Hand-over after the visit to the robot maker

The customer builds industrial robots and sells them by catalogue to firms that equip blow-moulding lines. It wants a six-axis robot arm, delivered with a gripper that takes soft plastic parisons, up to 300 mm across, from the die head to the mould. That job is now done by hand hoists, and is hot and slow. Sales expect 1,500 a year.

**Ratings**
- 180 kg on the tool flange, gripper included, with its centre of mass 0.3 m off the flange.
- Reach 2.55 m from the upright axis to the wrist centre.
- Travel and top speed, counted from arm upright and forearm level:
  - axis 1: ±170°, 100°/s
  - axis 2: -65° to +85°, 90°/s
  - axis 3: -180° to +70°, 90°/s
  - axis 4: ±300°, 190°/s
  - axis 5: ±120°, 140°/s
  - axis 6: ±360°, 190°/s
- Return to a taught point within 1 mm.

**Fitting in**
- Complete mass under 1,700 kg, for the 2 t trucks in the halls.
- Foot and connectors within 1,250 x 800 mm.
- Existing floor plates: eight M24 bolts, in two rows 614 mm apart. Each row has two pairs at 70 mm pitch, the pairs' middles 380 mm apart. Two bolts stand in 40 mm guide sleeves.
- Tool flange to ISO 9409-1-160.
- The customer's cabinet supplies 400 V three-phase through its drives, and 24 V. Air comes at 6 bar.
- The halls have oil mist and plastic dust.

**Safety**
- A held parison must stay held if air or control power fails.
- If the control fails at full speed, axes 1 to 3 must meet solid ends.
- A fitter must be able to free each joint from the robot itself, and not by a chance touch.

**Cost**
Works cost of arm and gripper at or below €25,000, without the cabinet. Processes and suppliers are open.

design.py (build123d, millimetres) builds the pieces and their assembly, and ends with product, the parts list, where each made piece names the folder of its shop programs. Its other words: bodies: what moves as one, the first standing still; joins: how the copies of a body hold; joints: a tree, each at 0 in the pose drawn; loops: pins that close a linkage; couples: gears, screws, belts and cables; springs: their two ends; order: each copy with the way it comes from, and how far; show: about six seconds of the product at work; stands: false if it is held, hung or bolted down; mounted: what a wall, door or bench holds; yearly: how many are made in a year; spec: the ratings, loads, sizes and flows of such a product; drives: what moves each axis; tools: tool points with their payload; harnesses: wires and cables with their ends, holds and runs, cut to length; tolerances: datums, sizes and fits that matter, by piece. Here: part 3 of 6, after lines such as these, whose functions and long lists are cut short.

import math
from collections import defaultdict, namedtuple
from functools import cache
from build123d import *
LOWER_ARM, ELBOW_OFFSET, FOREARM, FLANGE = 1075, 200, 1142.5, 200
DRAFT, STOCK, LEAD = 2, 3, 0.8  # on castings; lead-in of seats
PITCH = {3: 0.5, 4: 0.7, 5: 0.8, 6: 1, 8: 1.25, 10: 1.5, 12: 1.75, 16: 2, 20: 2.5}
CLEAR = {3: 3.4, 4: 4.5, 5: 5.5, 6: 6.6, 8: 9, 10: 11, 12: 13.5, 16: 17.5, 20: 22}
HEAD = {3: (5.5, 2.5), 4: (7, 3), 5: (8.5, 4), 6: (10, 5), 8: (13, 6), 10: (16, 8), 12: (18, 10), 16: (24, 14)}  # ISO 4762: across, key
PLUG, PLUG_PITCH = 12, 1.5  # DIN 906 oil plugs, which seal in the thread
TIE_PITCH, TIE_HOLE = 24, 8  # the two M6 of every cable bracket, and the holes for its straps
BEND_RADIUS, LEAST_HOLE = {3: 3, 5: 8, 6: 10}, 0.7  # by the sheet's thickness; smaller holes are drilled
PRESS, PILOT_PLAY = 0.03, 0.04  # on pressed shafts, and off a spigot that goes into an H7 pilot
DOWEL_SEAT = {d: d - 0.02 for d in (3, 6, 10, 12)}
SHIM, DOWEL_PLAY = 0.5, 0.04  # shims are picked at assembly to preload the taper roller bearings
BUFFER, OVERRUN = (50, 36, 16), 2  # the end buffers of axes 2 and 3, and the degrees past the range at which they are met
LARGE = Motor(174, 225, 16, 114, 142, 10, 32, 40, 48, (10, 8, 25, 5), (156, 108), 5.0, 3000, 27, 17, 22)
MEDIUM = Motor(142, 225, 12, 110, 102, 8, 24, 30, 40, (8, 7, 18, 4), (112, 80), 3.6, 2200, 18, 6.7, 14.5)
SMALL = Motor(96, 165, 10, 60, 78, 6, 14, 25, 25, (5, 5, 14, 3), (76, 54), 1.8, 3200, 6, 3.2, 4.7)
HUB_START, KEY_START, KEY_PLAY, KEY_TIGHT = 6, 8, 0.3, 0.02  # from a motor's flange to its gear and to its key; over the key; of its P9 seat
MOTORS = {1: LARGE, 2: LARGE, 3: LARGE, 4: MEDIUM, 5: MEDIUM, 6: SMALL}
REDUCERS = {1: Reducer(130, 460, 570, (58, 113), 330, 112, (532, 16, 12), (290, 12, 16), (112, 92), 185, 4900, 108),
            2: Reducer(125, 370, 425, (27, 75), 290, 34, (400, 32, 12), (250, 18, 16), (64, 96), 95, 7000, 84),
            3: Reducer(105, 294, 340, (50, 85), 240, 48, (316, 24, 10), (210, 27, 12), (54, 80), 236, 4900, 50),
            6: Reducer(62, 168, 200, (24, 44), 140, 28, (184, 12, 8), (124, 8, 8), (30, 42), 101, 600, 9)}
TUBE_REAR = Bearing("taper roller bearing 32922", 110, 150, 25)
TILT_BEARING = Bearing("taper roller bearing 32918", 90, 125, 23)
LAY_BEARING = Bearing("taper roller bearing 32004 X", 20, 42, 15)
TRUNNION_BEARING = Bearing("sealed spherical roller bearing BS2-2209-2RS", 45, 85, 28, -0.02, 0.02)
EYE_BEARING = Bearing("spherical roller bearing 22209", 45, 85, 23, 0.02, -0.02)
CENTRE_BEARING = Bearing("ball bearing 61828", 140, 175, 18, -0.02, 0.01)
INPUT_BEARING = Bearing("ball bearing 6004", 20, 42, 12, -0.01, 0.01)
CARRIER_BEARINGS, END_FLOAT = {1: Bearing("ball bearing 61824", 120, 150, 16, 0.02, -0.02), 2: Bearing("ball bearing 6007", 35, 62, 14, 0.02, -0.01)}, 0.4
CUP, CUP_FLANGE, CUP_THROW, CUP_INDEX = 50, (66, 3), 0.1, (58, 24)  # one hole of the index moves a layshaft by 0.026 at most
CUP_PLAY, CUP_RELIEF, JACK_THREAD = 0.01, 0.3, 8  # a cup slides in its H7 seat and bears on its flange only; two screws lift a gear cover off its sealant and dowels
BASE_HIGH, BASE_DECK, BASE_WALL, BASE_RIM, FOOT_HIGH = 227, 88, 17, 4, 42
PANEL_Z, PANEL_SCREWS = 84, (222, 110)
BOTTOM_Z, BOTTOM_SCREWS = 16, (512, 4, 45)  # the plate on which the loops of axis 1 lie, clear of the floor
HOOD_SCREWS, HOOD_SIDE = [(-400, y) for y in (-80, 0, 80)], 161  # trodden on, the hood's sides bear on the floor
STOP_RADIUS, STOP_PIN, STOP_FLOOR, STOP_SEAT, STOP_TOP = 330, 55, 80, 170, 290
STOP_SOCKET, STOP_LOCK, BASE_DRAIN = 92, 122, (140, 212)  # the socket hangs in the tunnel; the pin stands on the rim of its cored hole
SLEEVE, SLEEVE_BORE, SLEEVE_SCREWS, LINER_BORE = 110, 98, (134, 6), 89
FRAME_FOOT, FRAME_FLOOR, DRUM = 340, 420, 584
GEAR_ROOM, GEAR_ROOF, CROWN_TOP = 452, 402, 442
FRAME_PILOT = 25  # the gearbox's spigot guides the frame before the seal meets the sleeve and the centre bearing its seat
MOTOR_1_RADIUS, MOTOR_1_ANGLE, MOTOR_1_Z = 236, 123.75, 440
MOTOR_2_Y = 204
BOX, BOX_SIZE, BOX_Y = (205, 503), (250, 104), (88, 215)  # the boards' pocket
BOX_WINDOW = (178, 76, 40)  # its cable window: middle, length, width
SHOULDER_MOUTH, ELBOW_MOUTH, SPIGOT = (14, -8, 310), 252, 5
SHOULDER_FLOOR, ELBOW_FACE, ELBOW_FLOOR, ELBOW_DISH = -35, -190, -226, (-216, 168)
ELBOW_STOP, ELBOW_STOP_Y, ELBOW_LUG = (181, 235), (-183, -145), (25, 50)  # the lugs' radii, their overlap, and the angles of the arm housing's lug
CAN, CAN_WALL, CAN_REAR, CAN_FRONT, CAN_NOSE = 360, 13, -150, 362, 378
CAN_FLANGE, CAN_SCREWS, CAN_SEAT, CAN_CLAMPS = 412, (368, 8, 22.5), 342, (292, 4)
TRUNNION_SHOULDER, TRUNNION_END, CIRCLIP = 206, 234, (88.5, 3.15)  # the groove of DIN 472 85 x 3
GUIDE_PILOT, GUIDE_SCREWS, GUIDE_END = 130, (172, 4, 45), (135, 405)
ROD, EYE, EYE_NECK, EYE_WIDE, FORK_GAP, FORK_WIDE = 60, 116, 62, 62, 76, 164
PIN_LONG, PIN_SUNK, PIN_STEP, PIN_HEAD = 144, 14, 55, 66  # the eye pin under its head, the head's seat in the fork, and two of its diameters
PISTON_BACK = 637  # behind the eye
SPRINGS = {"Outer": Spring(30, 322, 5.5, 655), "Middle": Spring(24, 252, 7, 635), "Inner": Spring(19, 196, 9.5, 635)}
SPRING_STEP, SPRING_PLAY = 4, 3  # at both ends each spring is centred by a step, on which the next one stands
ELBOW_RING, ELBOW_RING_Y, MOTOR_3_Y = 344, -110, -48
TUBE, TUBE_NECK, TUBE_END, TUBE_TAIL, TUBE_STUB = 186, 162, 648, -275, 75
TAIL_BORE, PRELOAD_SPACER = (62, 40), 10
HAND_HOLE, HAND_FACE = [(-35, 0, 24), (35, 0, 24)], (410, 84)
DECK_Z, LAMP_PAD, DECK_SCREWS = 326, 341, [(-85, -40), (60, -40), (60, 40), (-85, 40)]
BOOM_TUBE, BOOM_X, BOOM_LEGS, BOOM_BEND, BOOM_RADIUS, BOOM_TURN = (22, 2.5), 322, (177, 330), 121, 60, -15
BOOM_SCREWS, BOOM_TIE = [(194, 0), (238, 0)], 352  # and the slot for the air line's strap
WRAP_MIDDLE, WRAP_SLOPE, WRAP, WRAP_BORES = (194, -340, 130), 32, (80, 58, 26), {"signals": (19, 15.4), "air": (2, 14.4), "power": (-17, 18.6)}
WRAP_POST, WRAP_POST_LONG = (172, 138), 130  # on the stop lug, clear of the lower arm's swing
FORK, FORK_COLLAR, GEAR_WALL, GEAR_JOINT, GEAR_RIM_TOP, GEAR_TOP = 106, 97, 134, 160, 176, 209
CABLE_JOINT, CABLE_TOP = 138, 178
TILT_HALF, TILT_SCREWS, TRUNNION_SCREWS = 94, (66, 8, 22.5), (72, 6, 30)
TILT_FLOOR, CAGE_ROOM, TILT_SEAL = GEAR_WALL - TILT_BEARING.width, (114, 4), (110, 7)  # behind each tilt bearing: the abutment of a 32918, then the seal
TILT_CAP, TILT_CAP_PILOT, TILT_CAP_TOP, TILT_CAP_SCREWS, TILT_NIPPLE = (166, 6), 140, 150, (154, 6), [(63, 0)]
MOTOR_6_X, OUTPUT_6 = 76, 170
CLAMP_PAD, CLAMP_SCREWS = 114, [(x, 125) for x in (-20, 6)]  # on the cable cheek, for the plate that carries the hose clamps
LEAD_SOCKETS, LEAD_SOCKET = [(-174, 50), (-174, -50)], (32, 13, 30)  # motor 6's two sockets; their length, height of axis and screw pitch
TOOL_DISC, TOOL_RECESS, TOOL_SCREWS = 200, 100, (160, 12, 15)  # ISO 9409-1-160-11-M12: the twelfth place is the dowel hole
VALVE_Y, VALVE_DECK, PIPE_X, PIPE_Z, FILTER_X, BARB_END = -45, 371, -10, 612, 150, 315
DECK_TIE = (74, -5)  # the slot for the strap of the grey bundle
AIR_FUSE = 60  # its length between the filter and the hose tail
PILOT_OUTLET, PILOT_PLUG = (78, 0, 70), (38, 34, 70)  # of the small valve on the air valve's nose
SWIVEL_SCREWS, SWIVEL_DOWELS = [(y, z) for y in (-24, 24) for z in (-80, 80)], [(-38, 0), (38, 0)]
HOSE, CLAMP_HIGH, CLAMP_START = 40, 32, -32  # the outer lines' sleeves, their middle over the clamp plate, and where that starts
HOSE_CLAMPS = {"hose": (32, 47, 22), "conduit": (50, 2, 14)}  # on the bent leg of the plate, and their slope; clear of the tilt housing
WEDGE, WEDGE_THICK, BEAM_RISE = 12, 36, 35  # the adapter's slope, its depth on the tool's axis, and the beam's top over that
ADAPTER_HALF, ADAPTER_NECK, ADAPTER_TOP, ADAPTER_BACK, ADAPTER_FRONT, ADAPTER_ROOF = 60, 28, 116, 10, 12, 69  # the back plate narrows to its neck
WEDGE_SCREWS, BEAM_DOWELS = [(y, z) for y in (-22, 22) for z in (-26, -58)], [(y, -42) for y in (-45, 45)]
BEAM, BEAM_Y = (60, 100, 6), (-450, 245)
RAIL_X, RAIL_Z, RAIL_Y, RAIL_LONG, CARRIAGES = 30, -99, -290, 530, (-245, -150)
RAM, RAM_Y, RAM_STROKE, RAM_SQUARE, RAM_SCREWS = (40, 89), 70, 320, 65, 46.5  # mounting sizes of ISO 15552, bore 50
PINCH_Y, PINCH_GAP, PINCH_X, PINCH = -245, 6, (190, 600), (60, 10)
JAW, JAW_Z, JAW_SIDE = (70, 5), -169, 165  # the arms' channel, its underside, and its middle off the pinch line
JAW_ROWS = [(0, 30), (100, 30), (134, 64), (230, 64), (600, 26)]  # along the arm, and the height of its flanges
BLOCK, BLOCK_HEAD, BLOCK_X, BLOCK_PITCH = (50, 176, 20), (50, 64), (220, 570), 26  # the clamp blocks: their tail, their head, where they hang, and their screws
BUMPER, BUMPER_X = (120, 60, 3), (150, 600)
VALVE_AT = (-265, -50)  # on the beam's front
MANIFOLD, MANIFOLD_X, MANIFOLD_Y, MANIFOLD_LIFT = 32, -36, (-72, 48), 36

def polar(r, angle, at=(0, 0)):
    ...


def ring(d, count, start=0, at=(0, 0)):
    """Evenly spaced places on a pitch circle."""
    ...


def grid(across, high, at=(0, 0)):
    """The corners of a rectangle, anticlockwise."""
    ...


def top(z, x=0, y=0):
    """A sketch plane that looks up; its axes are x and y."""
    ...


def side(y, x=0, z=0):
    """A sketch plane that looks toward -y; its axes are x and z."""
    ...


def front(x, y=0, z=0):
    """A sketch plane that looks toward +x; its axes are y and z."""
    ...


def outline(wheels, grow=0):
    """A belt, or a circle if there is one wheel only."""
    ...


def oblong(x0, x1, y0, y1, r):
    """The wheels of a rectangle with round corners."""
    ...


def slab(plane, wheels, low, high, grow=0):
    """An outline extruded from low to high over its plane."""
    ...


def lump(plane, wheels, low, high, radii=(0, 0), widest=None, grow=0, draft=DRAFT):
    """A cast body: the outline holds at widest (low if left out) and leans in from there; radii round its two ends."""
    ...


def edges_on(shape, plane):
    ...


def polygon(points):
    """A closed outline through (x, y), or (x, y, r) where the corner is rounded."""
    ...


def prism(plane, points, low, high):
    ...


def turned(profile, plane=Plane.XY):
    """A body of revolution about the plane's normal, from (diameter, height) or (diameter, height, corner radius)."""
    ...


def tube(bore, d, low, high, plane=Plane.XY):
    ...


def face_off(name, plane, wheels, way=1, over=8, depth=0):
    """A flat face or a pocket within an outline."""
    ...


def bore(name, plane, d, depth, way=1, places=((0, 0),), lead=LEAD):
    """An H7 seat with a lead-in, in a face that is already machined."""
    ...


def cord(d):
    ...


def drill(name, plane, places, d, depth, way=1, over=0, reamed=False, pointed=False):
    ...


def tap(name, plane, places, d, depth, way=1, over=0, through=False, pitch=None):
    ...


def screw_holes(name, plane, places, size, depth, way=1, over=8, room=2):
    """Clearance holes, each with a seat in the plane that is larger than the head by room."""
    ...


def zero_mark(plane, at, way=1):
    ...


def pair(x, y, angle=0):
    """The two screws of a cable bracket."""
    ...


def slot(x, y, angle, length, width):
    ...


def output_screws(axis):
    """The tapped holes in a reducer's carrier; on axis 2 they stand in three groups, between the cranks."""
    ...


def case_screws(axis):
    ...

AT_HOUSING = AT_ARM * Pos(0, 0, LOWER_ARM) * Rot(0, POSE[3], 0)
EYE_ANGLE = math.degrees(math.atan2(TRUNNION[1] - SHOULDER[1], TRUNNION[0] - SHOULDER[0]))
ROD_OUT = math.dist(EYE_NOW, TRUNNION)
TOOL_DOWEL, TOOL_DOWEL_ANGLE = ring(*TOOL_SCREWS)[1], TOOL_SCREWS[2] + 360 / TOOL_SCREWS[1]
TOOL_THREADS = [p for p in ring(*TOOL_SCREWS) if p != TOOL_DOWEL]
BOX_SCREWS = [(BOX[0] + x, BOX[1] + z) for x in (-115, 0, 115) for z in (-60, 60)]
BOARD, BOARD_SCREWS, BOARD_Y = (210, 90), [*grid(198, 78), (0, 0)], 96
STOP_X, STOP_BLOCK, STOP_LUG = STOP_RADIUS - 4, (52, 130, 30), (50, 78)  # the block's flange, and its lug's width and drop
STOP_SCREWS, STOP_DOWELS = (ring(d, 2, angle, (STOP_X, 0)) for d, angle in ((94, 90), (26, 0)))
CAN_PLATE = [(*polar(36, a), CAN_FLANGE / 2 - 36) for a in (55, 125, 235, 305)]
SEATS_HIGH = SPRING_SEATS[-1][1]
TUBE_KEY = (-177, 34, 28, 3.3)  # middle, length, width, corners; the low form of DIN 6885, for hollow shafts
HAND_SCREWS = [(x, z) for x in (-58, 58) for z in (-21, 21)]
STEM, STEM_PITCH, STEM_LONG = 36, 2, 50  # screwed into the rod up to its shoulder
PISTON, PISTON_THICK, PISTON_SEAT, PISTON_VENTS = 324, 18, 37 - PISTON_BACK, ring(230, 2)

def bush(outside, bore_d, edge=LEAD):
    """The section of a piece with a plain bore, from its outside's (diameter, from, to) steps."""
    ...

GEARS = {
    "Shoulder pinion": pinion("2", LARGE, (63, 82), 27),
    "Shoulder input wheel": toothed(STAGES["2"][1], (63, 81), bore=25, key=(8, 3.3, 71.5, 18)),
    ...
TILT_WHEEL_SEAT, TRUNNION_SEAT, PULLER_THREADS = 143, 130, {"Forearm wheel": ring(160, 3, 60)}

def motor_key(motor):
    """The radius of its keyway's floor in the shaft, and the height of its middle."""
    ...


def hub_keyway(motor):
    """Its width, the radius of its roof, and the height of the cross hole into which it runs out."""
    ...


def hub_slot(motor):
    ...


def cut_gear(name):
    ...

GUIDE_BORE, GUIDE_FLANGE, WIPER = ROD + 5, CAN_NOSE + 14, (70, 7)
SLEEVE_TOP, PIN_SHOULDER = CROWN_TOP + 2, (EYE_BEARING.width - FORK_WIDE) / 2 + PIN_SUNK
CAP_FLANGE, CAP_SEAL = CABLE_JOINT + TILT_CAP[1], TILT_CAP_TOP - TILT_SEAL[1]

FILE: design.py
SECTIONS = {
    "Cable sleeve": bush([(152, BASE_HIGH - 38, BASE_HIGH - 30), (SLEEVE - PILOT_PLAY, BASE_HIGH - 30, SLEEVE_TOP)], SLEEVE_BORE),
    "Sleeve liner": bush([(SLEEVE_BORE - 0.4, BASE_HIGH - 42, SLEEVE_TOP - 30), (SLEEVE_BORE + 0.1, SLEEVE_TOP - 29, SLEEVE_TOP), (124, SLEEVE_TOP, SLEEVE_TOP + 6)], LINER_BORE, 1.5),
    "Tail liner": [(TAIL_BORE[0] - 2, 1 - TAIL_BORE[1]), (TAIL_BORE[0] + 0.1, 2 - TAIL_BORE[1]), (TAIL_BORE[0] + 0.1, 0), (TUBE_STUB, 0), (TUBE_STUB, 11), (TUBE_STUB - 2, 12),
                   (69, 12), (62, 10), (57, 6), (54, 0), (54, 3 - TAIL_BORE[1]), (57, 1 - TAIL_BORE[1])],
    "Preload spacer": bush([(118, 0, PRELOAD_SPACER)], TUBE_REAR.bore + 0.2, 0.5),  # the abutment of a 32922, inside its cage; ground to the length that preloads the tube's bearings
    "Eccentric cup": bush([(CUP - CUP_PLAY, CUP_RELIEF, LAY_BEARING.width - CUP_FLANGE[1]), (CUP_FLANGE[0], LAY_BEARING.width - CUP_FLANGE[1], LAY_BEARING.width)], LAY_BEARING.d - 2, 0.4),
    "Stop pin": bush([(STOP_PIN - 0.1, STOP_FLOOR, STOP_TOP)], 0, 1.5),
    "Piston rod": bush([(45, -PISTON_BACK, 17 - PISTON_BACK), (42, 17 - PISTON_BACK, 21 - PISTON_BACK), (47.96, 21 - PISTON_BACK, PISTON_SEAT + SEATS_HIGH), (ROD - 0.05, PISTON_SEAT + SEATS_HIGH, -EYE_NECK)], 0, 1),
    "Guide sleeve": bush([(88, GUIDE_END[0], CAN_SEAT - 20), (GUIDE_PILOT - 0.06, CAN_SEAT - 20, CAN_NOSE), (200, CAN_NOSE, GUIDE_FLANGE), (104, GUIDE_FLANGE, GUIDE_END[1])], 0)[:-2]
    + [(WIPER[0] + 1, GUIDE_END[1]), (WIPER[0], GUIDE_END[1] - 0.5), (WIPER[0], GUIDE_END[1] - WIPER[1]), (GUIDE_BORE + 1, GUIDE_END[1] - WIPER[1]), (GUIDE_BORE, GUIDE_END[1] - WIPER[1] - 0.5),
       (GUIDE_BORE, GUIDE_END[0] + LEAD), (GUIDE_BORE + 2 * LEAD, GUIDE_END[0])],
    "Eye pin": bush([(EYE_BEARING.journal, -PIN_LONG, PIN_SHOULDER), (PIN_STEP + PRESS, PIN_SHOULDER, 0), (PIN_HEAD, 0, PIN_SUNK - 1.2)], 0),  # both seals of the eye run on it
    "Tilt trunnion": bush([(TILT_BEARING.journal, TILT_HALF - SPIGOT, GEAR_WALL + SHIM), (102, GEAR_WALL + SHIM, GEAR_WALL + 6), (TILT_BEARING.bore, GEAR_WALL + 6, TILT_CAP_TOP)], 52, 1.5),
    "Tilt bearing cap": bush([(TILT_CAP_PILOT - PILOT_PLAY, GEAR_WALL + 1, CABLE_JOINT), (TILT_CAP[0], CABLE_JOINT, CAP_FLANGE), (142, CAP_FLANGE, TILT_CAP_TOP)], 0)[:-2]
    + [(TILT_SEAL[0] + 1, TILT_CAP_TOP), (TILT_SEAL[0], TILT_CAP_TOP - 0.5), (TILT_SEAL[0], CAP_SEAL), (104, CAP_SEAL), (104, CAP_SEAL - 1.5), (105, CAP_SEAL - 2), (135, CAP_SEAL - 2), (135, GEAR_WALL + 1)],
    "Tool disc": [(147, -35), (148, -34.5), (148, -28), (184, -28), (TOOL_DISC, -20), (TOOL_DISC, -1), (TOOL_DISC - 2, 0), (TOOL_RECESS + 2, 0), (TOOL_RECESS, -1), (TOOL_RECESS, -8), (0, -8),
                  (0, OUTPUT_6 - FLANGE), (REDUCERS[6].carrier, OUTPUT_6 - FLANGE), (REDUCERS[6].carrier, -34), (REDUCERS[6].carrier + 2, -35)],
}


def turned_piece(name):
    with BuildPart() as piece:
        add(turned(SECTIONS[name]))
    return piece.part


def make_cable_sleeve():
    with BuildPart() as sleeve:
        add(turned(SECTIONS["Cable sleeve"]))
        drill("screws", top(BASE_HIGH - 38), ring(*SLEEVE_SCREWS), CLEAR[6], 8, -1)
    return sleeve.part


def make_eccentric_cup():
    jacks = ring(*CUP_INDEX)[::CUP_INDEX[1] // 2]  # two holes of the index are tapped, for screws that lift the cup off its dowel
    with BuildPart() as cup:
        add(turned(SECTIONS["Eccentric cup"]))
        bore("bearing seat", top(LAY_BEARING.width), LAY_BEARING.seat, LAY_BEARING.width + 1, places=[(0, CUP_THROW)])
        drill("index holes", top(LAY_BEARING.width), [p for p in ring(*CUP_INDEX) if p not in jacks], 3.2, CUP_FLANGE[1])
        tap("jacking threads", top(LAY_BEARING.width), jacks, 4, CUP_FLANGE[1], through=True)
    return cup.part


def make_eye_pin():
    with BuildPart() as pin:
        add(turned(SECTIONS["Eye pin"]))
        tap("puller thread", top(PIN_SUNK - 1.2), [(0, 0)], 16, 24)
        drill("vent", top(-PIN_LONG), [(0, 0)], 12, PIN_LONG - 14, -1)
    return pin.part


def make_piston_rod():
    with BuildPart() as rod:
        add(turned(SECTIONS["Piston rod"]))
        tap("eye thread", top(-EYE_NECK), [(0, 0)], STEM, STEM_LONG + 2, pitch=STEM_PITCH)
    return rod.part


def make_guide_sleeve():
    with BuildPart() as guide:
        add(turned(SECTIONS["Guide sleeve"]))
        drill("screws", top(GUIDE_FLANGE), ring(*GUIDE_SCREWS), CLEAR[10], GUIDE_FLANGE - CAN_NOSE)
    return guide.part


def make_tilt_trunnion():
    with BuildPart() as trunnion:
        add(turned(SECTIONS["Tilt trunnion"]))
        screw_holes("screws", top(TRUNNION_SEAT), ring(*TRUNNION_SCREWS), 6, TRUNNION_SEAT - TILT_HALF + SPIGOT, over=TILT_CAP_TOP - TRUNNION_SEAT)
    return trunnion.part


def make_tilt_bearing_cap():
    with BuildPart() as cap:
        add(turned(SECTIONS["Tilt bearing cap"]))
        drill("screws", top(CAP_FLANGE), ring(*TILT_CAP_SCREWS), CLEAR[5], TILT_CAP[1])
        tap("grease nipple", top(TILT_CAP_TOP), TILT_NIPPLE, 8, TILT_SEAL[1] + 2, through=True, pitch=1)
    return cap.part


def make_tool_disc():
    with BuildPart() as disc:
        add(turned(SECTIONS["Tool disc"]))
        screw_holes("reducer screws", top(-9), output_screws(6), 8, FLANGE - OUTPUT_6 - 9, over=9)
        tap("tool screws", top(0), TOOL_THREADS, 12, 20)
        drill("dowel hole", top(0), [TOOL_DOWEL], 12, 14, reamed=True)
        zero_mark(front(-TOOL_DISC / 2), (0, -10), -1)
    return disc.part


SPRING_RISE = {name: k * SPRING_STEP for k, name in enumerate(SPRINGS)}
SPRING_LONG = {name: CAN_SEAT - ROD_OUT - PISTON_SEAT - 2 * rise for name, rise in SPRING_RISE.items()}


def coil(name):
    spring = SPRINGS[name]
    with BuildPart() as piece:
        with BuildSketch():
            Circle(spring.outer / 2)
            Circle(spring.outer / 2 - spring.wire, mode=Mode.SUBTRACT)
        extrude(amount=SPRING_LONG[name])
    return piece.part


def make_stop_block():
    long, wide, thick = STOP_BLOCK
    with BuildPart() as block:
        with BuildSketch(top(FRAME_FOOT, STOP_X)):
            Rectangle(long, wide)
        extrude(amount=-STOP_LUG[1])
        for way in (1, -1):
            face_off("flange", top(FRAME_FOOT - thick, STOP_X), oblong(-long, long, *sorted((way * STOP_LUG[0] / 2, way * (wide / 2 + 8))), 11), -1, STOP_LUG[1] - thick)
        drill("screws", top(FRAME_FOOT - thick), STOP_SCREWS, CLEAR[16], thick, -1)
        drill("dowels", top(FRAME_FOOT), STOP_DOWELS, 12 + DOWEL_PLAY, STOP_LUG[1], reamed=True)
    return block.part


# ---------------------------------------------------------------- Sheet metal

# Flat plates: thickness, outline, windows, holes as (diameter, places), tapped holes as (thread, pitch, places), reamed holes as (diameter, places)
Plate = namedtuple("Plate", "thick wheels windows holes taps dowels", defaults=((), (), (), ()))
POWER_SOCKET, POWER_SCREWS, SIGNAL_SOCKET, AIR_INLET = (0, -38), (130, 32), (-74, 36), (74, 36)
PANEL_TIES = {"base cables": (-31, 0, 180), "base hose": (31, 0, 0)}
BUTTONS, ENABLE_BUTTON, BRAKE_BOARD, BRAKE_SCREWS = [(18 * k - 56, 8) for k in range(6)], (56, 8), (140, 50), grid(130, 40)
GUARD, GUARD_SCREWS = slot(0, 8, 0, 156, 42), ring(140, 2, 0, (0, 8))  # only a fingertip reaches a button, and it works only together with the seventh
LID_SCREWS, LID_GAP, BATTERY_X, BATTERY_LUGS = [(x - BOX[0], z - BOX[1]) for x, z in BOX_SCREWS], 2, -100, 72

BATTERY_STUDS = ring(BATTERY_LUGS, 2, 90, (BATTERY_X, 0))
CAP_SCREWS, VALVE_SCREWS = (124, 4, 45), grid(110, 50, (-75, VALVE_Y))
CARRIAGE_SCREWS, CARRIAGE_HIGH, MANIFOLD_SCREWS = (36, 32), 30, [(MANIFOLD_X, y) for y in (-28, 28)]
SLIDE_X, SLIDE_Z, ROD_LUG = 80, RAIL_Z - CARRIAGE_HIGH, 47
SLIDE_SCREWS = [p for y in CARRIAGES for p in grid(*CARRIAGE_SCREWS[::-1], (RAIL_X, y))]
SLIDE_Y = (CARRIAGES[0] - 30, RAM_Y + ROD_LUG + 22)
# Where the adapter's plates meet: the back plate's upper edge under the top plate, and the front plate's lower edge on the back plate
SIN, COS = (f(math.radians(WEDGE)) for f in (math.sin, math.cos))
BACK_TOP = (ADAPTER_TOP + BEAM_RISE + (WEDGE_THICK - ADAPTER_BACK) * SIN) / COS
FRONT_FOOT = (ADAPTER_BACK - WEDGE_THICK + ADAPTER_FRONT * COS) / SIN - BEAM_RISE
ADAPTER_KEYS = [(y, round(z / COS - BEAM_RISE - 2)) for y, z in SWIVEL_SCREWS if z > 0]
PLATES = {
    "Base bottom plate": Plate(3, [(0, 0, 268), (-290, 125, -30), (-400, 85, 10), (-400, -85, 10), (-290, -125, -30)], [], [(CLEAR[6], ring(*BOTTOM_SCREWS))]),
    "Connector plate": Plate(5, oblong(-122, 122, -72, 72, 6), [oblong(-56, 56, POWER_SOCKET[1] - 18, POWER_SOCKET[1] + 18, 3)],
                             [(CLEAR[6], grid(*PANEL_SCREWS) + [p for at in PANEL_TIES.values() for p in pair(*at)]), (25.4, [SIGNAL_SOCKET])],
                             [(4, 0.7, grid(*POWER_SCREWS, POWER_SOCKET)), (20, 1.5, [AIR_INLET])]),
    "Board cover": Plate(3, oblong(-141, 141, -69, 69, 26), [], [(CLEAR[6], LID_SCREWS), (3, BRAKE_SCREWS), (4, BATTERY_STUDS), (12, [*BUTTONS, ENABLE_BUTTON])], [(4, 0.7, GUARD_SCREWS)]),
    "Board cover gasket": Plate(3, oblong(-141, 141, -69, 69, 26), [oblong(-125, 125, -51, 51, 12)], [(9, LID_SCREWS)]),
    "Button membrane": Plate(2, GUARD, [], [(CLEAR[4], GUARD_SCREWS)]),
    "Button guard": Plate(3, GUARD, [], [(CLEAR[4], GUARD_SCREWS), (14, [*BUTTONS, ENABLE_BUTTON])]),
    "Balancer rear plate": Plate(10, CAN_PLATE, [], [(CLEAR[12], ring(*CAN_SCREWS)), (90, [(0, 0)])], [(6, 1, ring(*CAP_SCREWS))]),
    "Balancer cap": Plate(3, [(0, 0, 75)], [], [(CLEAR[6], ring(*CAP_SCREWS)), (5, [(0, 36)])]),  # with the breather
    "Hand hole plate": Plate(3, [(x, z, r + 16.5) for x, z, r in HAND_HOLE], [], [(CLEAR[5], HAND_SCREWS)]),
    "Valve deck": Plate(5, oblong(-165, 85, -95, 60, 8), [slot(*DECK_TIE, 90, 20, 6)], [(CLEAR[10], DECK_SCREWS), (CLEAR[8], VALVE_SCREWS)]),
    "Boom foot": Plate(10, [(*BOOM_SCREWS[0], 18), (BOOM_X, 0, 24), (BOOM_TIE, 0, 16), (BOOM_X, 0, 24)], [slot(BOOM_TIE, 0, 90, 16, 8)], [(CLEAR[10], BOOM_SCREWS), (BOOM_TUBE[0] + 0.2, [(BOOM_X, 0)])]),
    "Adapter back": Plate(ADAPTER_BACK, [(2 - ADAPTER_HALF, -92, 2), (ADAPTER_HALF - 2, -92, 2), (ADAPTER_NECK - 2, BACK_TOP - 2, 2), (2 - ADAPTER_NECK, BACK_TOP - 2, 2)],
                          [], [(CLEAR[10], SWIVEL_SCREWS)], [], [(10 + 2 * DOWEL_PLAY, SWIVEL_DOWELS)]),
    "Adapter front": Plate(ADAPTER_FRONT, oblong(-ADAPTER_HALF, ADAPTER_HALF, FRONT_FOOT, ADAPTER_TOP, 2), [], [(32, ADAPTER_KEYS)], [(10, 1.5, WEDGE_SCREWS)], [(DOWEL_SEAT[10], BEAM_DOWELS)]),
    "Adapter top": Plate(10, [(2 - ADAPTER_ROOF, 2 - ADAPTER_NECK, 2), (-2, 2 - ADAPTER_HALF, 2), (-2, ADAPTER_HALF - 2, 2), (2 - ADAPTER_ROOF, ADAPTER_NECK - 2, 2)],
                         [], [], [(6, 1, MANIFOLD_SCREWS)]),
    "Cylinder bracket": Plate(12, [(10, 4, 4), (50, 4, 4), (69, 55, 6), (69, 119, 6), (10, 119, 6)], [], [(41, [RAM]), (CLEAR[8], grid(RAM_SCREWS, RAM_SCREWS, RAM))]),
    "Carriage plate": Plate(10, oblong(2, SLIDE_X + 16, *SLIDE_Y, 6), [], [(6, SLIDE_SCREWS)]),
    "Jaw slide": Plate(10, [(SLIDE_Y[0] + 8, SLIDE_Z + 4, 4), (SLIDE_Y[1] - 8, SLIDE_Z + 4, 4), (SLIDE_Y[1] - 10, RAM[1] + 22, 6), (SLIDE_Y[1] - 40, RAM[1] + 22, 6), (-120, SLIDE_Z + 110, -80),
                            (SLIDE_Y[0] + 12, SLIDE_Z + 22, 8)]),
    "Rod bracket": Plate(10, oblong(RAM[0] - 20, SLIDE_X, RAM[1] - 24, RAM[1] + 24, 2), [], [(18, [RAM])]),
    "Pinch plate": Plate(PINCH[1], oblong(*PINCH_X, -44, PINCH[0] - 44, 6), [], [], [(8, 1.25, [p for x in BLOCK_X for p in ring(BLOCK_PITCH, 2, 0, (x, 0))])]),
}


def flat_plate(name):
    p = PLATES[name]
    small = [hole for hole in p.holes if hole[0] < LEAST_HOLE * p.thick]
    with BuildPart() as plate:
        with BuildSketch():
            add(Face(outline(p.wheels), [outline(w) for w in p.windows]))
            for d, places in (hole for hole in p.holes if hole not in small):
                with Locations(*places):
                    Circle(d / 2, mode=Mode.SUBTRACT)
        extrude(amount=p.thick)
        for d, places in small:
            drill("screws", top(p.thick), places, d, p.thick)
        for d, pitch, places in p.taps:
            tap("screws", top(p.thick), places, d, p.thick, through=True, pitch=pitch)
        for d, places in p.dowels:
            drill("dowels", top(p.thick), places, d, p.thick, reamed=True)
    return plate.part


# Bent strips: thickness, width, straight legs, bends between them, holes as (leg, along, across, diameter)
Strip = namedtuple("Strip", "thick width legs bends holes tapped", defaults=(False,))
FOOT_HOLES = [(0, 10, 0, CLEAR[6]), (0, 10 + TIE_PITCH, 0, CLEAR[6])]
STRIPS = {
    "Tie bracket": Strip(3, 20, (48, 34, 30), (90, -90), FOOT_HOLES),
    "Arm cable bracket": Strip(6, 20, (38.5, 58), (90,), FOOT_HOLES, True),
    "Base cable bracket": Strip(6, 20, (38.5, 140), (90,), FOOT_HOLES, True),
    "Wrist cable bracket": Strip(3, 16, (48, 26), (40,), FOOT_HOLES),
    "Centre cable bracket": Strip(5, 24, (53, 46, 54, 33), (90, -90, 90), FOOT_HOLES),
    "Shoulder cable bracket": Strip(5, 30, (53, 86, 123), (90, -90), FOOT_HOLES + [(2, u, -6, TIE_HOLE) for u in range(48, 120, 22)]),
    "Cable bridge": Strip(5, 32, (53, 46, 95), (90, -90), FOOT_HOLES + [(2, u, 0, TIE_HOLE) for u in range(14, 90, 22)]),
    "Clamp plate": Strip(5, 26, (104, 64), (-68,), [*((0, x - CLAMP_START, 0, CLEAR[8]) for x, _ in CLAMP_SCREWS), (1, *HOSE_CLAMPS["conduit"][:2], CLEAR[8])]),
    "Lamp bracket": Strip(3, 28, (82, 30), (90,), [*FOOT_HOLES, (1, 16, 0, 12.5)]),
    "Connector hood": Strip(3, 342, (HOOD_SIDE, 284, HOOD_SIDE), (90, 90), [(1, 142 + y, 156, CLEAR[8]) for _, y in HOOD_SCREWS]),
}
CLAMP_WING = [(64, 13), (40, 58, 8), (20, 58, 8), (20, 13)]  # on the clamp plate's bent leg, for the outer clamp


def bend_centre(strip, angle):
    """Its height over the leg's underside."""
    return strip.thick + BEND_RADIUS[strip.thick] if angle > 0 else -BEND_RADIUS[strip.thick]


def strip_legs(strip):
    """The plane of each leg's underside, from the start of its straight."""
    planes = [Plane.XY]
    for length, angle in zip(strip.legs, strip.bends):
        pivot = bend_centre(strip, angle)
        planes.append(Plane(planes[-1].location * Pos(length, 0, pivot) * Rot(0, -angle, 0) * Pos(0, 0, -pivot)))
    return planes


def bent_strip(name):
    s = STRIPS[name]
    legs = strip_legs(s)
    with BuildPart() as strip:
        for k, (leg, length) in enumerate(zip(legs, s.legs)):
            with BuildSketch(leg):
                Rectangle(length, s.width, align=(Align.MIN, Align.CENTER))
                for _, u, v, d in (h for h in s.holes if h[0] == k and not s.tapped):
                    with Locations((u, v)):
                        Circle(d / 2, mode=Mode.SUBTRACT)
            extrude(amount=s.thick)
        for leg, length, angle in zip(legs, s.legs, s.bends):
            pivot = leg.from_local_coords((length, 0, bend_centre(s, angle)))
            end = leg.location * (front(length, 0, s.thick / 2) * Face.make_rect(s.width, s.thick))
            add(Solid.revolve(end, abs(angle), Axis(pivot, leg.y_dir * -math.copysign(1, angle))))
        if s.tapped:
            tap("screws", top(s.thick), [hole[1:3] for hole in s.holes], 6, s.thick, through=True)
    return strip.part


# ---------------------------------------------------------------- Hose boom

BOOM_KNEE = (BOOM_X + BOOM_RADIUS, DECK_Z + BOOM_LEGS[0])
AT_BOOM = AT_HOUSING * Pos(BOOM_X, 0, 0) * Rot(0, 0, BOOM_TURN) * Pos(-BOOM_X, 0, 0)
BOOM_ARM = AT_BOOM * Pos(BOOM_KNEE[0], 0, BOOM_KNEE[1]) * Rot(0, BOOM_BEND - 90, 0) * Pos(0, 0, BOOM_RADIUS)  # x runs along the second straight


def make_hose_boom():
    d, wall = BOOM_TUBE
    bend = [polar(BOOM_RADIUS, 180 - BOOM_BEND * t, BOOM_KNEE) for t in (0, 0.5, 1)]
    with BuildPart() as boom:
        with BuildLine(side(0)) as path:
            Line((BOOM_X, DECK_Z), bend[0])
            ThreePointArc(*bend)
            Line(bend[2], polar(BOOM_LEGS[1], 90 - BOOM_BEND, bend[2]))
        with BuildSketch(top(DECK_Z, BOOM_X)):
            Circle(d / 2)
            Circle(d / 2 - wall, mode=Mode.SUBTRACT)
        sweep(path=path.line)
    return boom.part


# ---------------------------------------------------------------- Gripper

FLANGE_BOLTS = [p for p in TOOL_THREADS if abs(p[1]) < 60]
RAIL_SCREWS = [(RAIL_X, RAIL_Y + y) for y in range(25, RAIL_LONG, 60)]
VALVE_BOLTS = [(VALVE_AT[0] + y, VALVE_AT[1]) for y in (-40, 40)]
SPACER, SPACER_LONG = (BEAM[0], 40, 4), JAW[0] + 10
BLOCK_REACH = JAW_SIDE - PINCH_GAP / 2 - PINCH[1]  # from a block's face to the middle of its arm
BLOCK_BOLTS, HEAD_BOLTS = ring(BLOCK_PITCH, 2, 0, (0, BLOCK_REACH)), ring(BLOCK_PITCH, 2, 0, (0, 22))
JAW_BOLTS = [(x + dx, 0) for x in BLOCK_X for dx, _ in BLOCK_BOLTS]


def box_tube(plane, size, length):
    with BuildSketch(plane) as section:
        RectangleRounded(size[0], size[1], 2 * size[2])
        RectangleRounded(size[0] - 2 * size[2], size[1] - 2 * size[2], size[2], mode=Mode.SUBTRACT)
    extrude(section.sketch, length)


def make_beam():
    with BuildPart() as beam:
        box_tube(side(BEAM_Y[1], BEAM[0] / 2, -BEAM[1] / 2), BEAM, BEAM_Y[1] - BEAM_Y[0])
        drill("wedge screws", front(0), WEDGE_SCREWS, CLEAR[10], BEAM[2], -1)
        drill("wedge dowels", front(0), BEAM_DOWELS, 10 + DOWEL_PLAY, BEAM[2], -1, reamed=True)
        drill("key holes", front(BEAM[0]), WEDGE_SCREWS, 18, BEAM[2])
        drill("holes for a sensor bracket", front(0), grid(32, 34, (-400, -68)), CLEAR[8], BEAM[2], -1)
        tap("valve screws", front(BEAM[0]), VALVE_BOLTS, 6, BEAM[2], through=True)
        face_off("rail seat", top(RAIL_Z), oblong(-14, BEAM[0] + 14, BEAM_Y[0] - 28, BEAM_Y[1] + 28, 26), -1, 2)
        tap("rail screws", top(RAIL_Z), RAIL_SCREWS, 5, BEAM[2] - 1, -1, through=True)
    return beam.part


def make_jaw_arm():
    """A folded channel, open at the top. Its flanges are deepest ahead of the beam, and taper to the tip."""
    (wide, thick), long = JAW, JAW_ROWS[-1][0]
    inner = BEND_RADIUS[thick]
    with BuildPart() as arm:
        with BuildSketch(front(0, 0, 60)):
            RectangleRounded(wide, 120, inner + thick)
            RectangleRounded(wide - 2 * thick, 120 - 2 * thick, inner, mode=Mode.SUBTRACT)
        extrude(amount=long)
        add(prism(side(0), [(0, -1), (long, -1), *JAW_ROWS[::-1]], -wide, wide), mode=Mode.INTERSECT)
        with BuildSketch():
            with Locations(*JAW_BOLTS):
                Circle(CLEAR[8] / 2)
        extrude(amount=thick, mode=Mode.SUBTRACT)
    return arm.part


def make_arm_spacer():
    with BuildPart() as spacer:
        box_tube(side(SPACER_LONG / 2), SPACER, SPACER_LONG)
    return spacer.part


def make_clamp_block():
    """The tail hangs under an arm, on z = 0; the head carries the pinch plate, on y = 0."""
    wide, long, thick = BLOCK
    with BuildPart() as block:
        with BuildSketch(top(-thick)):
            Rectangle(wide, long, align=(Align.CENTER, Align.MIN))
        extrude(amount=BLOCK_HEAD[1])
        face_off("tail", top(0), oblong(-wide / 2 - 28, wide / 2 + 28, BLOCK_HEAD[0], long + 28, 26), over=BLOCK_HEAD[1] - thick)
        tap("arm screws", top(0), BLOCK_BOLTS, 8, 14)
        drill("pinch plate screws", side(0), HEAD_BOLTS, CLEAR[8], BLOCK_HEAD[0])
    return block.part


def make_bumper():
    with BuildPart() as bumper:
        box_tube(front(BUMPER_X[0]), BUMPER, BUMPER_X[1] - BUMPER_X[0])
    return bumper.part


# ---------------------------------------------------------------- Boards

def bare_board(size, screws, hole):
    with BuildPart() as board:
        with BuildSketch():
            Rectangle(*size)
            with Locations(*screws):
                Circle(hole / 2, mode=Mode.SUBTRACT)
        extrude(amount=1.6)
    return board.part


def make_measurement_board():
    return bare_board(BOARD, BOARD_SCREWS, 4.3)


def make_brake_release_board():
    return bare_board(BRAKE_BOARD, BRAKE_SCREWS, 3.2)


# ---------------------------------------------------------------- The pieces that the tables above describe

def make_shoulder_pinion():
    return cut_gear("Shoulder pinion")


def make_shoulder_input_wheel():
    return cut_gear("Shoulder input wheel")


def make_forearm_pinion():
    return cut_gear("Forearm pinion")


def make_forearm_layshaft():
    return cut_gear("Forearm layshaft")


def make_forearm_lay_wheel():
    return cut_gear("Forearm lay wheel")


def make_forearm_wheel():
    return cut_gear("Forearm wheel")


def make_wrist_pinion():
    return cut_gear("Wrist pinion")


def make_wrist_first_layshaft():
    return cut_gear("Wrist first layshaft")


def make_wrist_first_wheel():
    return cut_gear("Wrist first wheel")


def make_wrist_second_layshaft():
    return cut_gear("Wrist second layshaft")


def make_wrist_second_wheel():
    return cut_gear("Wrist second wheel")


def make_tilt_wheel():
    return cut_gear("Tilt wheel")


def make_stop_pin():
    return turned_piece("Stop pin")


def make_sleeve_liner():
    return turned_piece("Sleeve liner")


def make_tail_liner():
    return turned_piece("Tail liner")


def make_preload_spacer():
    return turned_piece("Preload spacer")


def make_middle_spring():
    return coil("Middle")


def make_outer_spring():
    return coil("Outer")


def make_inner_spring():
    return coil("Inner")


def make_jaw_slide():
    return flat_plate("Jaw slide")


def make_base_bottom_plate():
    return flat_plate("Base bottom plate")


def make_connector_plate():
    return flat_plate("Connector plate")


def make_board_cover():
    return flat_plate("Board cover")


def make_button_membrane():
    return flat_plate("Button membrane")


def make_balancer_rear_plate():
    return flat_plate("Balancer rear plate")


def make_balancer_cap():
    return flat_plate("Balancer cap")


def make_hand_hole_plate():
    return flat_plate("Hand hole plate")


def make_valve_deck():
    return flat_plate("Valve deck")


def make_boom_foot():
    return flat_plate("Boom foot")


def make_pinch_plate():
    return flat_plate("Pinch plate")


def make_rod_bracket():
    return flat_plate("Rod bracket")


def make_cylinder_bracket():
    return flat_plate("Cylinder bracket")


def make_clamp_plate():
    s = STRIPS["Clamp plate"]
    with BuildPart() as plate:
        add(bent_strip("Clamp plate"))
        with BuildSketch(strip_legs(s)[1]):
            add(polygon(CLAMP_WING))
            with Locations(HOSE_CLAMPS["hose"][:2]):
                Circle(CLEAR[8] / 2, mode=Mode.SUBTRACT)
        extrude(amount=s.thick, dir=strip_legs(s)[1].z_dir)
    return plate.part


def make_adapter_back():
    return flat_plate("Adapter back")


def make_adapter_front():
    return flat_plate("Adapter front")


def make_adapter_top():
    return flat_plate("Adapter top")


def make_carriage_plate():
    return flat_plate("Carriage plate")


def make_button_guard():
    return flat_plate("Button guard")


def make_board_cover_gasket():
    return flat_plate("Board cover gasket")


def make_tie_bracket():
    return bent_strip("Tie bracket")


def make_shoulder_cable_bracket():
    return bent_strip("Shoulder cable bracket")


def make_cable_bridge():
    return bent_strip("Cable bridge")


def make_centre_cable_bracket():
    return bent_strip("Centre cable bracket")


def make_arm_cable_bracket():
    return bent_strip("Arm cable bracket")


def make_base_cable_bracket():
    return bent_strip("Base cable bracket")


def make_wrist_cable_bracket():
    return bent_strip("Wrist cable bracket")


def make_lamp_bracket():
    return bent_strip("Lamp bracket")


def make_connector_hood():
    return bent_strip("Connector hood")


# ---------------------------------------------------------------- Bought parts

def built(bodies, less=()):
    with BuildPart() as part:
        add(list(bodies))
        if less:
            add(list(less), mode=Mode.SUBTRACT)
    return part.part


def rods(d, low, high, places, plane=Plane.XY):
    return [Solid.make_cylinder(d / 2, high - low, Plane(plane.from_local_coords((*p, low)), plane.x_dir, plane.z_dir)) for p in places]


def hexagon(flats, low, high, plane=Plane.XY):
    return prism(plane, ring(flats / math.cos(math.pi / 6), 6), low, high)


def female(d, places, start, end, plane=Plane.XY, pitch=None, male=False):
    point = lambda p, h: [round(v, 3) for v in plane.from_local_coords((*p, h))]
    return [{"male": male, "d": d, "pitch": pitch or PITCH[d], "from": point(p, start), "to": point(p, end)} for p in places]


def male(d, pitch, start, end, plane=Plane.XY):
    return female(d, [(0, 0)], start, end, plane, pitch, True)


def make_screw(d, length):
    """ISO 4762."""
    across, key = HEAD[d]
    return built([turned([(0, -length), (d - 0.8, -length), (d, 0.4 - length), (d, 0), (across, 0), (across, 0.9 * d), (0.88 * across, d), (0, d)])], [hexagon(key, 0.45 * d, d)])


def make_nut(d, flats, high):
    return built([hexagon(flats, 0, high)], [tube(0, d, 0, high)])


def make_nylon_nut(d, flats, high):
    """ISO 10511."""
    return built([hexagon(flats, 0, 0.8 * d), tube(0, 0.9 * flats, 0.8 * d, high)], [tube(0, d, 0, high)])


def make_o_ring(d):
    """As it lies in the chamfer of a pilot, below z = 0."""
    with BuildPart() as o_ring:
        with Locations((0, 0, -0.41 * cord(d))):
            Torus(d / 2 + 0.41 * cord(d), cord(d) / 2)
    return o_ring.part


def make_lock_nut(d, across, high):
    """DIN 981."""
    return built([tube(d, across, 0, high)], [Rot(0, 0, a) * prism(top(0), grid(8, across / 11, (across / 2, 0)), 0, high) for a in range(0, 360, 90)])


def make_oil_plug():
    return built([tube(0, PLUG, -10, 0)], [hexagon(6, -5, 0)])


def make_drain_valve():
    return built([tube(0, PLUG, -10, 0), hexagon(24, 0, 6), turned([(0, 6), (30, 6), (30, 26, 5), (0, 26)])])


def make_set_screw(d, length):
    """ISO 4026."""
    return built([turned(bush([(d, -length, 0)], 0, 0.1 * d))], [hexagon(d / 2, -0.4 * d, 0)])


def make_grease_nipple():
    """DIN 71412 A."""
    return built([tube(0, 8, -5.5, 0), hexagon(9, 0, 3), turned([(0, 3), (6, 3), (4.9, 4.4), (4.9, 5.8), (6.5, 6.8), (6.5, 7.9), (3.2, 10.5), (0, 10.5)])], [tube(0, 2, -5.5, 9)])


def make_circlip():
    """DIN 472, as it lies in its groove."""
    eyes = [polar(CIRCLIP[0] / 2 - 6, angle) for angle in (-18, 18)]
    body = tube(0, CIRCLIP[0], 0, 3).cut(tube(0, CIRCLIP[0] - 11, 0, 3, top(0, 1.7)), prism(top(0), [(0, 0), polar(60, -18), polar(60, 18)], 0, 3))
    return built([body, *rods(9, 0, 3, eyes)], rods(3.5, 0, 3, eyes))


def make_tube_key():
    _, length, width, corner = TUBE_KEY
    return built([slab(front(0), oblong(-width / 2, width / 2, -length / 2, length / 2, corner), 0, 10)])


def make_key(width, high, length):
    """DIN 6885 A, or B if it is no longer than wide, standing along z on the floor of its keyway at x = 0."""
    return built([slab(front(0), slot(0, 0, 90, length, width), 0, high) if length > width else prism(front(0), grid(width, length), 0, high)])


def make_ring(bore_d, d, high):
    return built([tube(bore_d, d, 0, high)])


def make_seal(shaft, d, width):
    """A lip seal, its lip drawn into the shaft."""
    return built([turned([(shaft + 3, 0), (d, 0), (d, width), (shaft + 3, width), (shaft - 1.6, 0.6 * width), (shaft - 1.6, 0.4 * width)])])


def race(b):
    """The raceway's diameters at the seat's floor and at its mouth."""
    return [b.bore + (b.d - b.bore) * t for t in ((0.6, 0.82) if "taper" in b.name else (0.64, 0.64))]


def crown(b, play=0):
    """The hollow of the raceway by which a ball or spherical roller bearing holds together."""
    d, deep = race(b)[0] - play, 0.12 * (b.d - b.bore)
    return [] if "taper" in b.name else [(d + deep * up, b.width * t) for up, t in ((0, 0.2), (1, 0.4), (1, 0.6), (0, 0.8))]


def make_outer_ring(b):
    low, high, width = *race(b), b.width - ("taper" in b.name)
    return built([turned([(low, 0), (b.d, 0), (b.d, width), (high, width), *crown(b)[::-1]])])


def make_inner_ring(b):
    """With its rollers and cage."""
    (low, high), rib = race(b), b.bore + 0.36 * (b.d - b.bore)
    return built([turned([(b.bore, 0), (rib, 0), (rib, 1.5), (low - 0.1, 1.5), *crown(b, 0.1), (high - 0.1, b.width - 1), (rib, b.width - 1), (rib, b.width), (b.bore, b.width)])])


# Servo motors: the flange's face on z = 0, the shaft toward +z, the sockets toward +x

TERMINAL_BOX = 56  # on the back of the small motor
MOTOR_TIE = (16, 0)  # two threads for a cable bracket in the medium motor's cover


def motor_levels(m):
    """Front shield, stator's end, middle wall's two faces, brake's end, resolver's end and the cover's joint."""
    return [-m.flange - 6, *(-round(m.length * t) for t in (0.58, 0.61, 0.67, 0.8, 0.88, 0.92))]


def motor_outline(m, fluted=False):
    """The corners are fluted for the screws; the large motor's are flat behind its stator."""
    half, notch = m.square / 2, m.holes / 2 - HEAD[m.screw][0] / 2 - 2
    corner = [(half, 38, 6), (38, half, 6)] if m is LARGE and not fluted else [(half, notch - 3, 2), (notch, notch, 7), (notch - 3, half, 2)]
    return [(x * c - y * s, x * s + y * c, r) for c, s in ((1, 0), (0, 1), (-1, 0), (0, -1)) for x, y, r in corner]


def motor_section(m, low, high, fluted=False):
    """One length of the case; the chamfers make the seams."""
    section = prism(top(0), motor_outline(m, fluted), low, high)
    return section.chamfer(1.5, None, edges_on(section, top(low)) + edges_on(section, top(high)))


def motor_sockets(m):
    """Mouths of the power and the signal socket, with their diameters. The medium motor has them on its cover; the small one has glands and its own leads."""
    if m is SMALL:
        return [((m.square / 2 + 3, y, -MOTOR_6_X), 12) for y in (-8, 8)]
    if m is MEDIUM:
        return [((-36, y, -m.length - 14), d) for y, d in ((-15, 20), (15, 14))]
    return [((m.square / 2 + 14, y, -round(0.82 * m.length)), d) for y, d in ((-14, 26), (17, 14))]


def make_motor_case(m):
    shield, _, wall_front, wall_back, _, _, joint = motor_levels(m)
    half, room = m.square / 2, round(0.76 * m.square)
    return built([slab(top(0), oblong(-half, half, -half, half, m.square // 6), -m.flange, 0) & tube(0, m.holes * 2 ** 0.5 + 2.3 * m.screw + 2, -m.flange, 0),
                  tube(0, m.pilot - 0.04, 0, 5), motor_section(m, wall_back, -m.flange, True), motor_section(m, joint, wall_back),
                  *(tube(0, d, half - 2, at[0], front(0, *at[1:])) for at, d in motor_sockets(m) if m is not MEDIUM)],
                 [tube(0, m.stator[0], wall_front, shield), tube(0, room, joint, wall_back), tube(0, 2.2 * m.shaft, joint, -4), tube(0, m.shaft + 16, -4, 5),
                  *rods(CLEAR[m.screw], -m.flange, 0, grid(m.holes, m.holes))])


def make_motor_cover(m):
    joint = motor_levels(m)[6]
    sockets = [body for (x, y, z), d in motor_sockets(m) if m is MEDIUM
               for body in (tube(0, d, x - 16, x, front(0, y, z)), slab(top(0, x - 22, y), oblong(-12, 12, -12, 12, 4), z - 12, -m.length))]
    hollows = [tube(0, round(0.76 * m.square), 4 - m.length, joint)]
    if m is MEDIUM:
        hollows = [hollows[0].cut(slab(top(0), slot(*MOTOR_TIE, 0, 40, 16), -m.length, joint)), *rods(6, -m.length, 11 - m.length, pair(*MOTOR_TIE))]
    if m is SMALL:
        half, back = m.square / 2 - 3, -m.length - TERMINAL_BOX
        box = lump(top(0), oblong(-half, half, -half, half, 10), back, -m.length, (5, 0), -m.length) & motor_section(m, back, -m.length)
        return built([motor_section(m, -m.length, joint), box, *rods(7, back - 2, back, grid(0.58 * m.square, 0.58 * m.square))], [tube(0, round(0.76 * m.square), back + 3, joint)])
    return built([motor_section(m, -m.length, joint), *rods(7, -m.length - 2, -m.length, grid(0.3 * m.square, 0.84 * m.square)), *sockets], hollows)


def make_motor_stator(m):
    shield, end = motor_levels(m)[:2]
    d, gap = m.stator
    return built([tube(gap, d, end + 12, shield - 14), tube(gap + 6, d - 8, end, shield - 2)])


def make_motor_rotor(m):
    shield, end, *_, tail, _ = motor_levels(m)
    floor, middle = motor_key(m)
    return built([turned(bush([(m.shaft, tail, m.reach)], 0)), tube(0, m.stator[1] - 1.5, end + 12, shield - 14)], [Pos(floor, 0, middle) * make_key(m.key[0] - KEY_TIGHT, *m.key[1:3])])


def make_motor_brake(m):
    _, _, _, wall, end, *_ = motor_levels(m)
    return built([tube(m.shaft + 0.1, round(0.62 * m.square), end, wall)], [tube(round(0.54 * m.square), m.square, wall - 9, wall - 4)])


def make_motor_resolver(m):
    return built([tube(m.shaft + 0.6, 52, motor_levels(m)[5], motor_levels(m)[4])])


# Cycloidal reducers: the output face on z = 0, the body below it. Pins, lobes, spur teeth and output seals are not drawn

def reducer_room(r):
    return round((r.body + r.carrier) / 2 + 3)


def cranks(axis):
    return ring(2 * REDUCERS[axis].crank[0], 3, EYE_ANGLE if axis == 2 else 0)


def crank_wheel_faces(axis):
    length = REDUCERS[axis].length
    return (-length - 18, -length - 2) if axis == 1 else (-round(0.11 * length) - 2, -2)


def make_reducer_case(axis):
    r = REDUCERS[axis]
    ribs = [Rot(0, 0, 360 * (k + 0.5) / r.case[1]) * prism(side(0), [(r.body / 2 - 4, -14), (r.body / 2 - 4, -r.flange[0]), (r.rim / 2 - 3, -r.flange[0]), (r.rim / 2 - 12, -34)], -26, 26)
            for k in range(r.case[1]) if axis == 1]
    end = -r.flange[1] - FRAME_PILOT if axis == 1 else 4 - r.length
    return built([turned(bush([(r.body - 0.04, end, -r.flange[1]), (r.rim, -r.flange[1], -r.flange[0]), (r.body, -r.flange[0], -9)], reducer_room(r))), *ribs],
                 rods(CLEAR[r.case[2]], -r.flange[1], -r.flange[0], case_screws(axis)))


def make_reducer_carrier(axis):
    r = REDUCERS[axis]
    plate, crank = round(0.3 * r.length), round(0.3 * r.crank[1])
    pockets = rods(10, -plate, 0, [(0, -BASE_DRAIN[0])]) if axis == 1 else rods(r.crank[1] + 4, crank_wheel_faces(axis)[0] - 1, 0, cranks(axis))
    if axis in CARRIER_BEARINGS:
        b = CARRIER_BEARINGS[axis]
        pockets += [tube(0, b.seat, -r.length, b.width - r.length), tube(0, b.d - 6, -r.length, b.width + 2 - r.length)]
    return built([turned(bush([(r.carrier - 0.04, -plate, 0)], r.hollow)), tube(r.hollow, r.carrier - 0.04, -r.length, plate - r.length),
                  *rods(round(0.42 * r.crank[1]), plate - r.length, -plate, [(-x, -y) for x, y in cranks(axis)])],
                 [*rods(r.output[2], 3 - plate, 0, output_screws(axis)), *rods(crank, -r.length, -6, cranks(axis)), *pockets])


def make_reducer_crank(axis):
    r, (low, high) = REDUCERS[axis], crank_wheel_faces(axis)
    return built([tube(0, round(0.3 * r.crank[1]), min(low, -r.length), max(high, -6)), tube(0, r.crank[1], low, high)])


def make_reducer_disc(axis):
    r = REDUCERS[axis]
    return built([tube(r.hollow + 4, reducer_room(r) - 3, 0, (r.length - 2 * round(0.3 * r.length)) / 2 - 1)],
                 [*rods(round(0.3 * r.crank[1]), 0, r.length, cranks(axis)), *rods(round(0.42 * r.crank[1]) + 5, 0, r.length, [(-x, -y) for x, y in cranks(axis)])])


def make_reducer_bearing(axis):
    r = REDUCERS[axis]
    return make_ring(r.carrier + 0.04, reducer_room(r), round(0.1 * r.length))


def make_centre_gear():
    r, b, low, roof = REDUCERS[1], CARRIER_BEARINGS[1], crank_wheel_faces(1)[0], BASE_HIGH - GEAR_ROOF + END_FLOAT
    return built([tube(SLEEVE + 2, b.journal, -r.length, b.width - r.length), tube(SLEEVE + 2, 2 * r.crank[0] - r.crank[1] - 0.6, low - 4, -r.length), tube(SLEEVE + 2, 436, low - 20, low - 4),
                  tube(SLEEVE + 2, 150, roof, low - 20), tube(SLEEVE + 2, CENTRE_BEARING.journal, roof - CENTRE_BEARING.width, roof)])


def make_input_gear(axis):
    """Built from the motor's flange."""
    r, m = REDUCERS[axis], MOTORS[axis]
    sun = 2 * r.crank[0] - r.crank[1] - 0.6
    if axis == 2:
        wheel, b, back = GEARS["Shoulder input wheel"], CARRIER_BEARINGS[2], MOTOR_2_Y + SPIGOT - r.length
        return built([tube(0, INPUT_BEARING.journal, 21, 33), tube(0, wheel.bore + 0.04, 33, wheel.faces[1]), tube(0, b.bore + 7, wheel.faces[1], back - END_FLOAT),
                      tube(0, b.journal, back - END_FLOAT, back + b.width), tube(0, sun, back + b.width, MOTOR_2_Y + SPIGOT - 2)],
                     [Pos(wheel.bore / 2 - 4, 0, wheel.key[2]) * make_key(8 - KEY_TIGHT, 7, wheel.key[3])])
    d, end = {1: (2 * MOTOR_1_RADIUS - 436.6, 62), 3: (sun, MOTOR_3_Y - ELBOW_FACE + SPIGOT - 2), 6: (sun, OUTPUT_6 - MOTOR_6_X - 2)}[axis]
    width, _, run_out = hub_keyway(m)
    return built([tube(0, m.hub, HUB_START, m.reach + 3), tube(0, d, m.reach + 3, end)],
                 [tube(0, m.shaft - PRESS, HUB_START, m.reach), hub_slot(m), *rods(width + 2, 0, m.hub, [(0, run_out)], front(0))])


def make_damper():
    return built([lump(top(0), oblong(-25, 25, -30, 30, 7), 0, 18, (0, 3), draft=6)], [tube(0, CLEAR[8], 0, 18), tube(0, 16, 8, 18)])


def make_stop_buffer():
    long, wide, high = BUFFER
    return built([lump(top(0), oblong(-long / 2, long / 2, -wide / 2, wide / 2, 5), 0, high, (0, 2), draft=6)], [*rods(CLEAR[6], 0, high, pair(0, 0)), *rods(11, 3, high, pair(0, 0))])


def make_power_socket():
    return built([slab(top(0), oblong(-70, 70, -22, 22, 4), 0, 4), slab(top(0), oblong(-58, 58, -21, 21, 5), 4, 29), slab(top(0), oblong(-53, 53, -17, 17, 3), -20, 0)],
                 [slab(top(0), oblong(-54, 54, -17, 17, 3), 12, 29), *rods(CLEAR[4], 0, 4, grid(*POWER_SCREWS))])


def make_signal_socket():
    """Put through the plate from behind, so that it comes out with its harness."""
    return built([tube(0, 22, -14, -5), hexagon(30, -5, 0), tube(0, 25, 0, 14), tube(0, 23, 14, 30)], [tube(0, 18, 14, 30)])


def make_air_coupling():
    return built([tube(0, 20, -12, 0), hexagon(27, 0, 6), tube(0, 18, 6, 26)], [tube(0, 12, -8, 26), *rods(4, -12, -8, ring(7, 4))])


def make_battery():
    return built([slab(top(0), oblong(-28, 28, -18, 18, 8), 0, 52), slab(top(0), slot(0, 0, 0, BATTERY_LUGS + 14, 14), 0, 3)], rods(CLEAR[4], 0, 3, ring(BATTERY_LUGS, 2)))


def make_cable_grommet():
    return built([slab(top(0), slot(0, 0, 90, *BOX_WINDOW[1:]), 0, 12, 1.2)], [tube(0, 19, 0, 12)])


WRAP_PLANE = side(WRAP_MIDDLE[1], *WRAP_MIDDLE[::2]).location * Rot(0, 0, WRAP_SLOPE)  # x runs along the lines
WRAP_STUD = side(ELBOW_STOP_Y[0] - WRAP_POST_LONG, *WRAP_POST)


def make_wrap_post():
    return built([tube(0, 8, -12, 0), hexagon(13, 0, WRAP_POST_LONG), tube(0, 8, WRAP_POST_LONG, WRAP_POST_LONG + 10)])

def make_cable_wrap():
    """A split rubber sleeve, shut by hook-and-loop tape, with a threaded boss on its back. It is drawn in the arm housing's frame."""
    long, wide, thick = WRAP
    along = Plane(WRAP_PLANE * front(-long / 2).location)
    boss_high = ELBOW_STOP_Y[0] - WRAP_POST_LONG - WRAP_MIDDLE[1] - thick / 2 + 3
    return built([lump(along, slot(0, 0, 0, wide, thick), 0, long, (2, 2), draft=0), tube(0, 18, 0, boss_high, WRAP_STUD)],
                 [*(tube(0, d, 0, long, Plane(along.location * Pos(y, 0, 0))) for y, d in WRAP_BORES.values()), tube(0, 8, 0, 11, WRAP_STUD)])


def make_end_cap():
    return built([tube(0, TRUNNION_BEARING.d + 0.3, 0, 8)], [tube(0, TRUNNION_BEARING.d - 3, 0, 6)])


def make_lead_socket():
    long, high, pitch = LEAD_SOCKET
    return built([slab(top(0), oblong(-8, 8, -20, 20, 4), 0, 3), slab(top(0), oblong(-8, 8, -7, 7, 1), 3, high), tube(0, 19, -long / 2, long / 2, front(0, 0, high))],
                 rods(CLEAR[4], 0, 3, ring(pitch, 2, 90)))


def make_beam_cap():
    wide, high, wall = BEAM
    rim = oblong(-wide / 2, wide / 2, -high / 2, high / 2, 2 * wall)
    return built([slab(top(0), rim, 0, 5), slab(top(0), rim, -14, 0, -wall)], [slab(top(0), rim, -14, 0, -wall - 2.5)])


def make_lamp():
    return built([tube(0, 12, -12, 0), turned([(0, 0), (22, 0), (22, 12), (28, 14), (28, 40, 13), (0, 40)])])


def make_valve():
    """Solenoid at the back, spool body, the outlet on top, and the pilot valve on its nose."""
    (end, _, high), wide = PILOT_OUTLET, PILOT_PLUG[1]
    return built([slab(top(0), oblong(-150, 35, -38, 38, 4), 14, 50), *rods(20, 0, 14, [(x, y - VALVE_Y) for x, y in VALVE_SCREWS]), slab(top(0), oblong(-175, 20, -34, 34, 6), 50, 112),
                  tube(0, 46, -240, -175, front(0, 0, 72)), tube(0, 34, 112, 136, top(0, -145)), tube(0, 38, 34, 42, side(0, -60, 86)), hexagon(27, -56, -34, side(0, -40, 80)),
                  slab(front(0, 0, high), oblong(-20, wide, -20, 16, 3), 20, end - 22), hexagon(24, end - 22, end, front(0, 0, high))],
                 [*rods(8, 0, 18, [(x, y - VALVE_Y) for x, y in VALVE_SCREWS]), tube(0, 33, 94, 112, top(0, PIPE_X))])


def make_pipe_elbow():
    rise, run = PIPE_Z - VALVE_DECK - 5 - 112, FILTER_X - 45 - PIPE_X
    bend = Solid.revolve(top(rise - 36) * Face(Wire.make_circle(22), [Wire.make_circle(13)]), 90, Axis((36, 0, rise - 36), (0, 1, 0)))
    return built([tube(26, 33, -16, rise - 50), tube(26, 48, rise - 50, rise - 36), bend, tube(26, 48, 36, 50, front(0, 0, rise)), tube(26, 33, 50, run + 16, front(0, 0, rise))])


def make_air_filter():
    return built([tube(0, 50, -45, 45, front(0)), turned([(0, -168), (50, -168, 10), (66, -150), (68, -62), (96, -60), (96, -30, 8), (70, -20), (60, 12, 10), (0, 12)])],
                 [tube(0, 33, -45, -27, front(0)), tube(0, 33, 27, 45, front(0)), tube(0, 24, -27, 27, front(0))])


STRAINER = ring(9, 5)


def make_air_fuse():
    """It shuts when a torn hose draws too much. Its bleed fills a whole hose and so opens it again."""
    return built([tube(0, 33, -16, 0), hexagon(42, 0, 14), tube(0, 38, 14, AIR_FUSE - 18), hexagon(32, AIR_FUSE - 18, AIR_FUSE)],
                 [tube(0, 24, -16, 14), *rods(4, 14, AIR_FUSE - 14, STRAINER), tube(0, G_HALF[0], AIR_FUSE - 14, AIR_FUSE)])
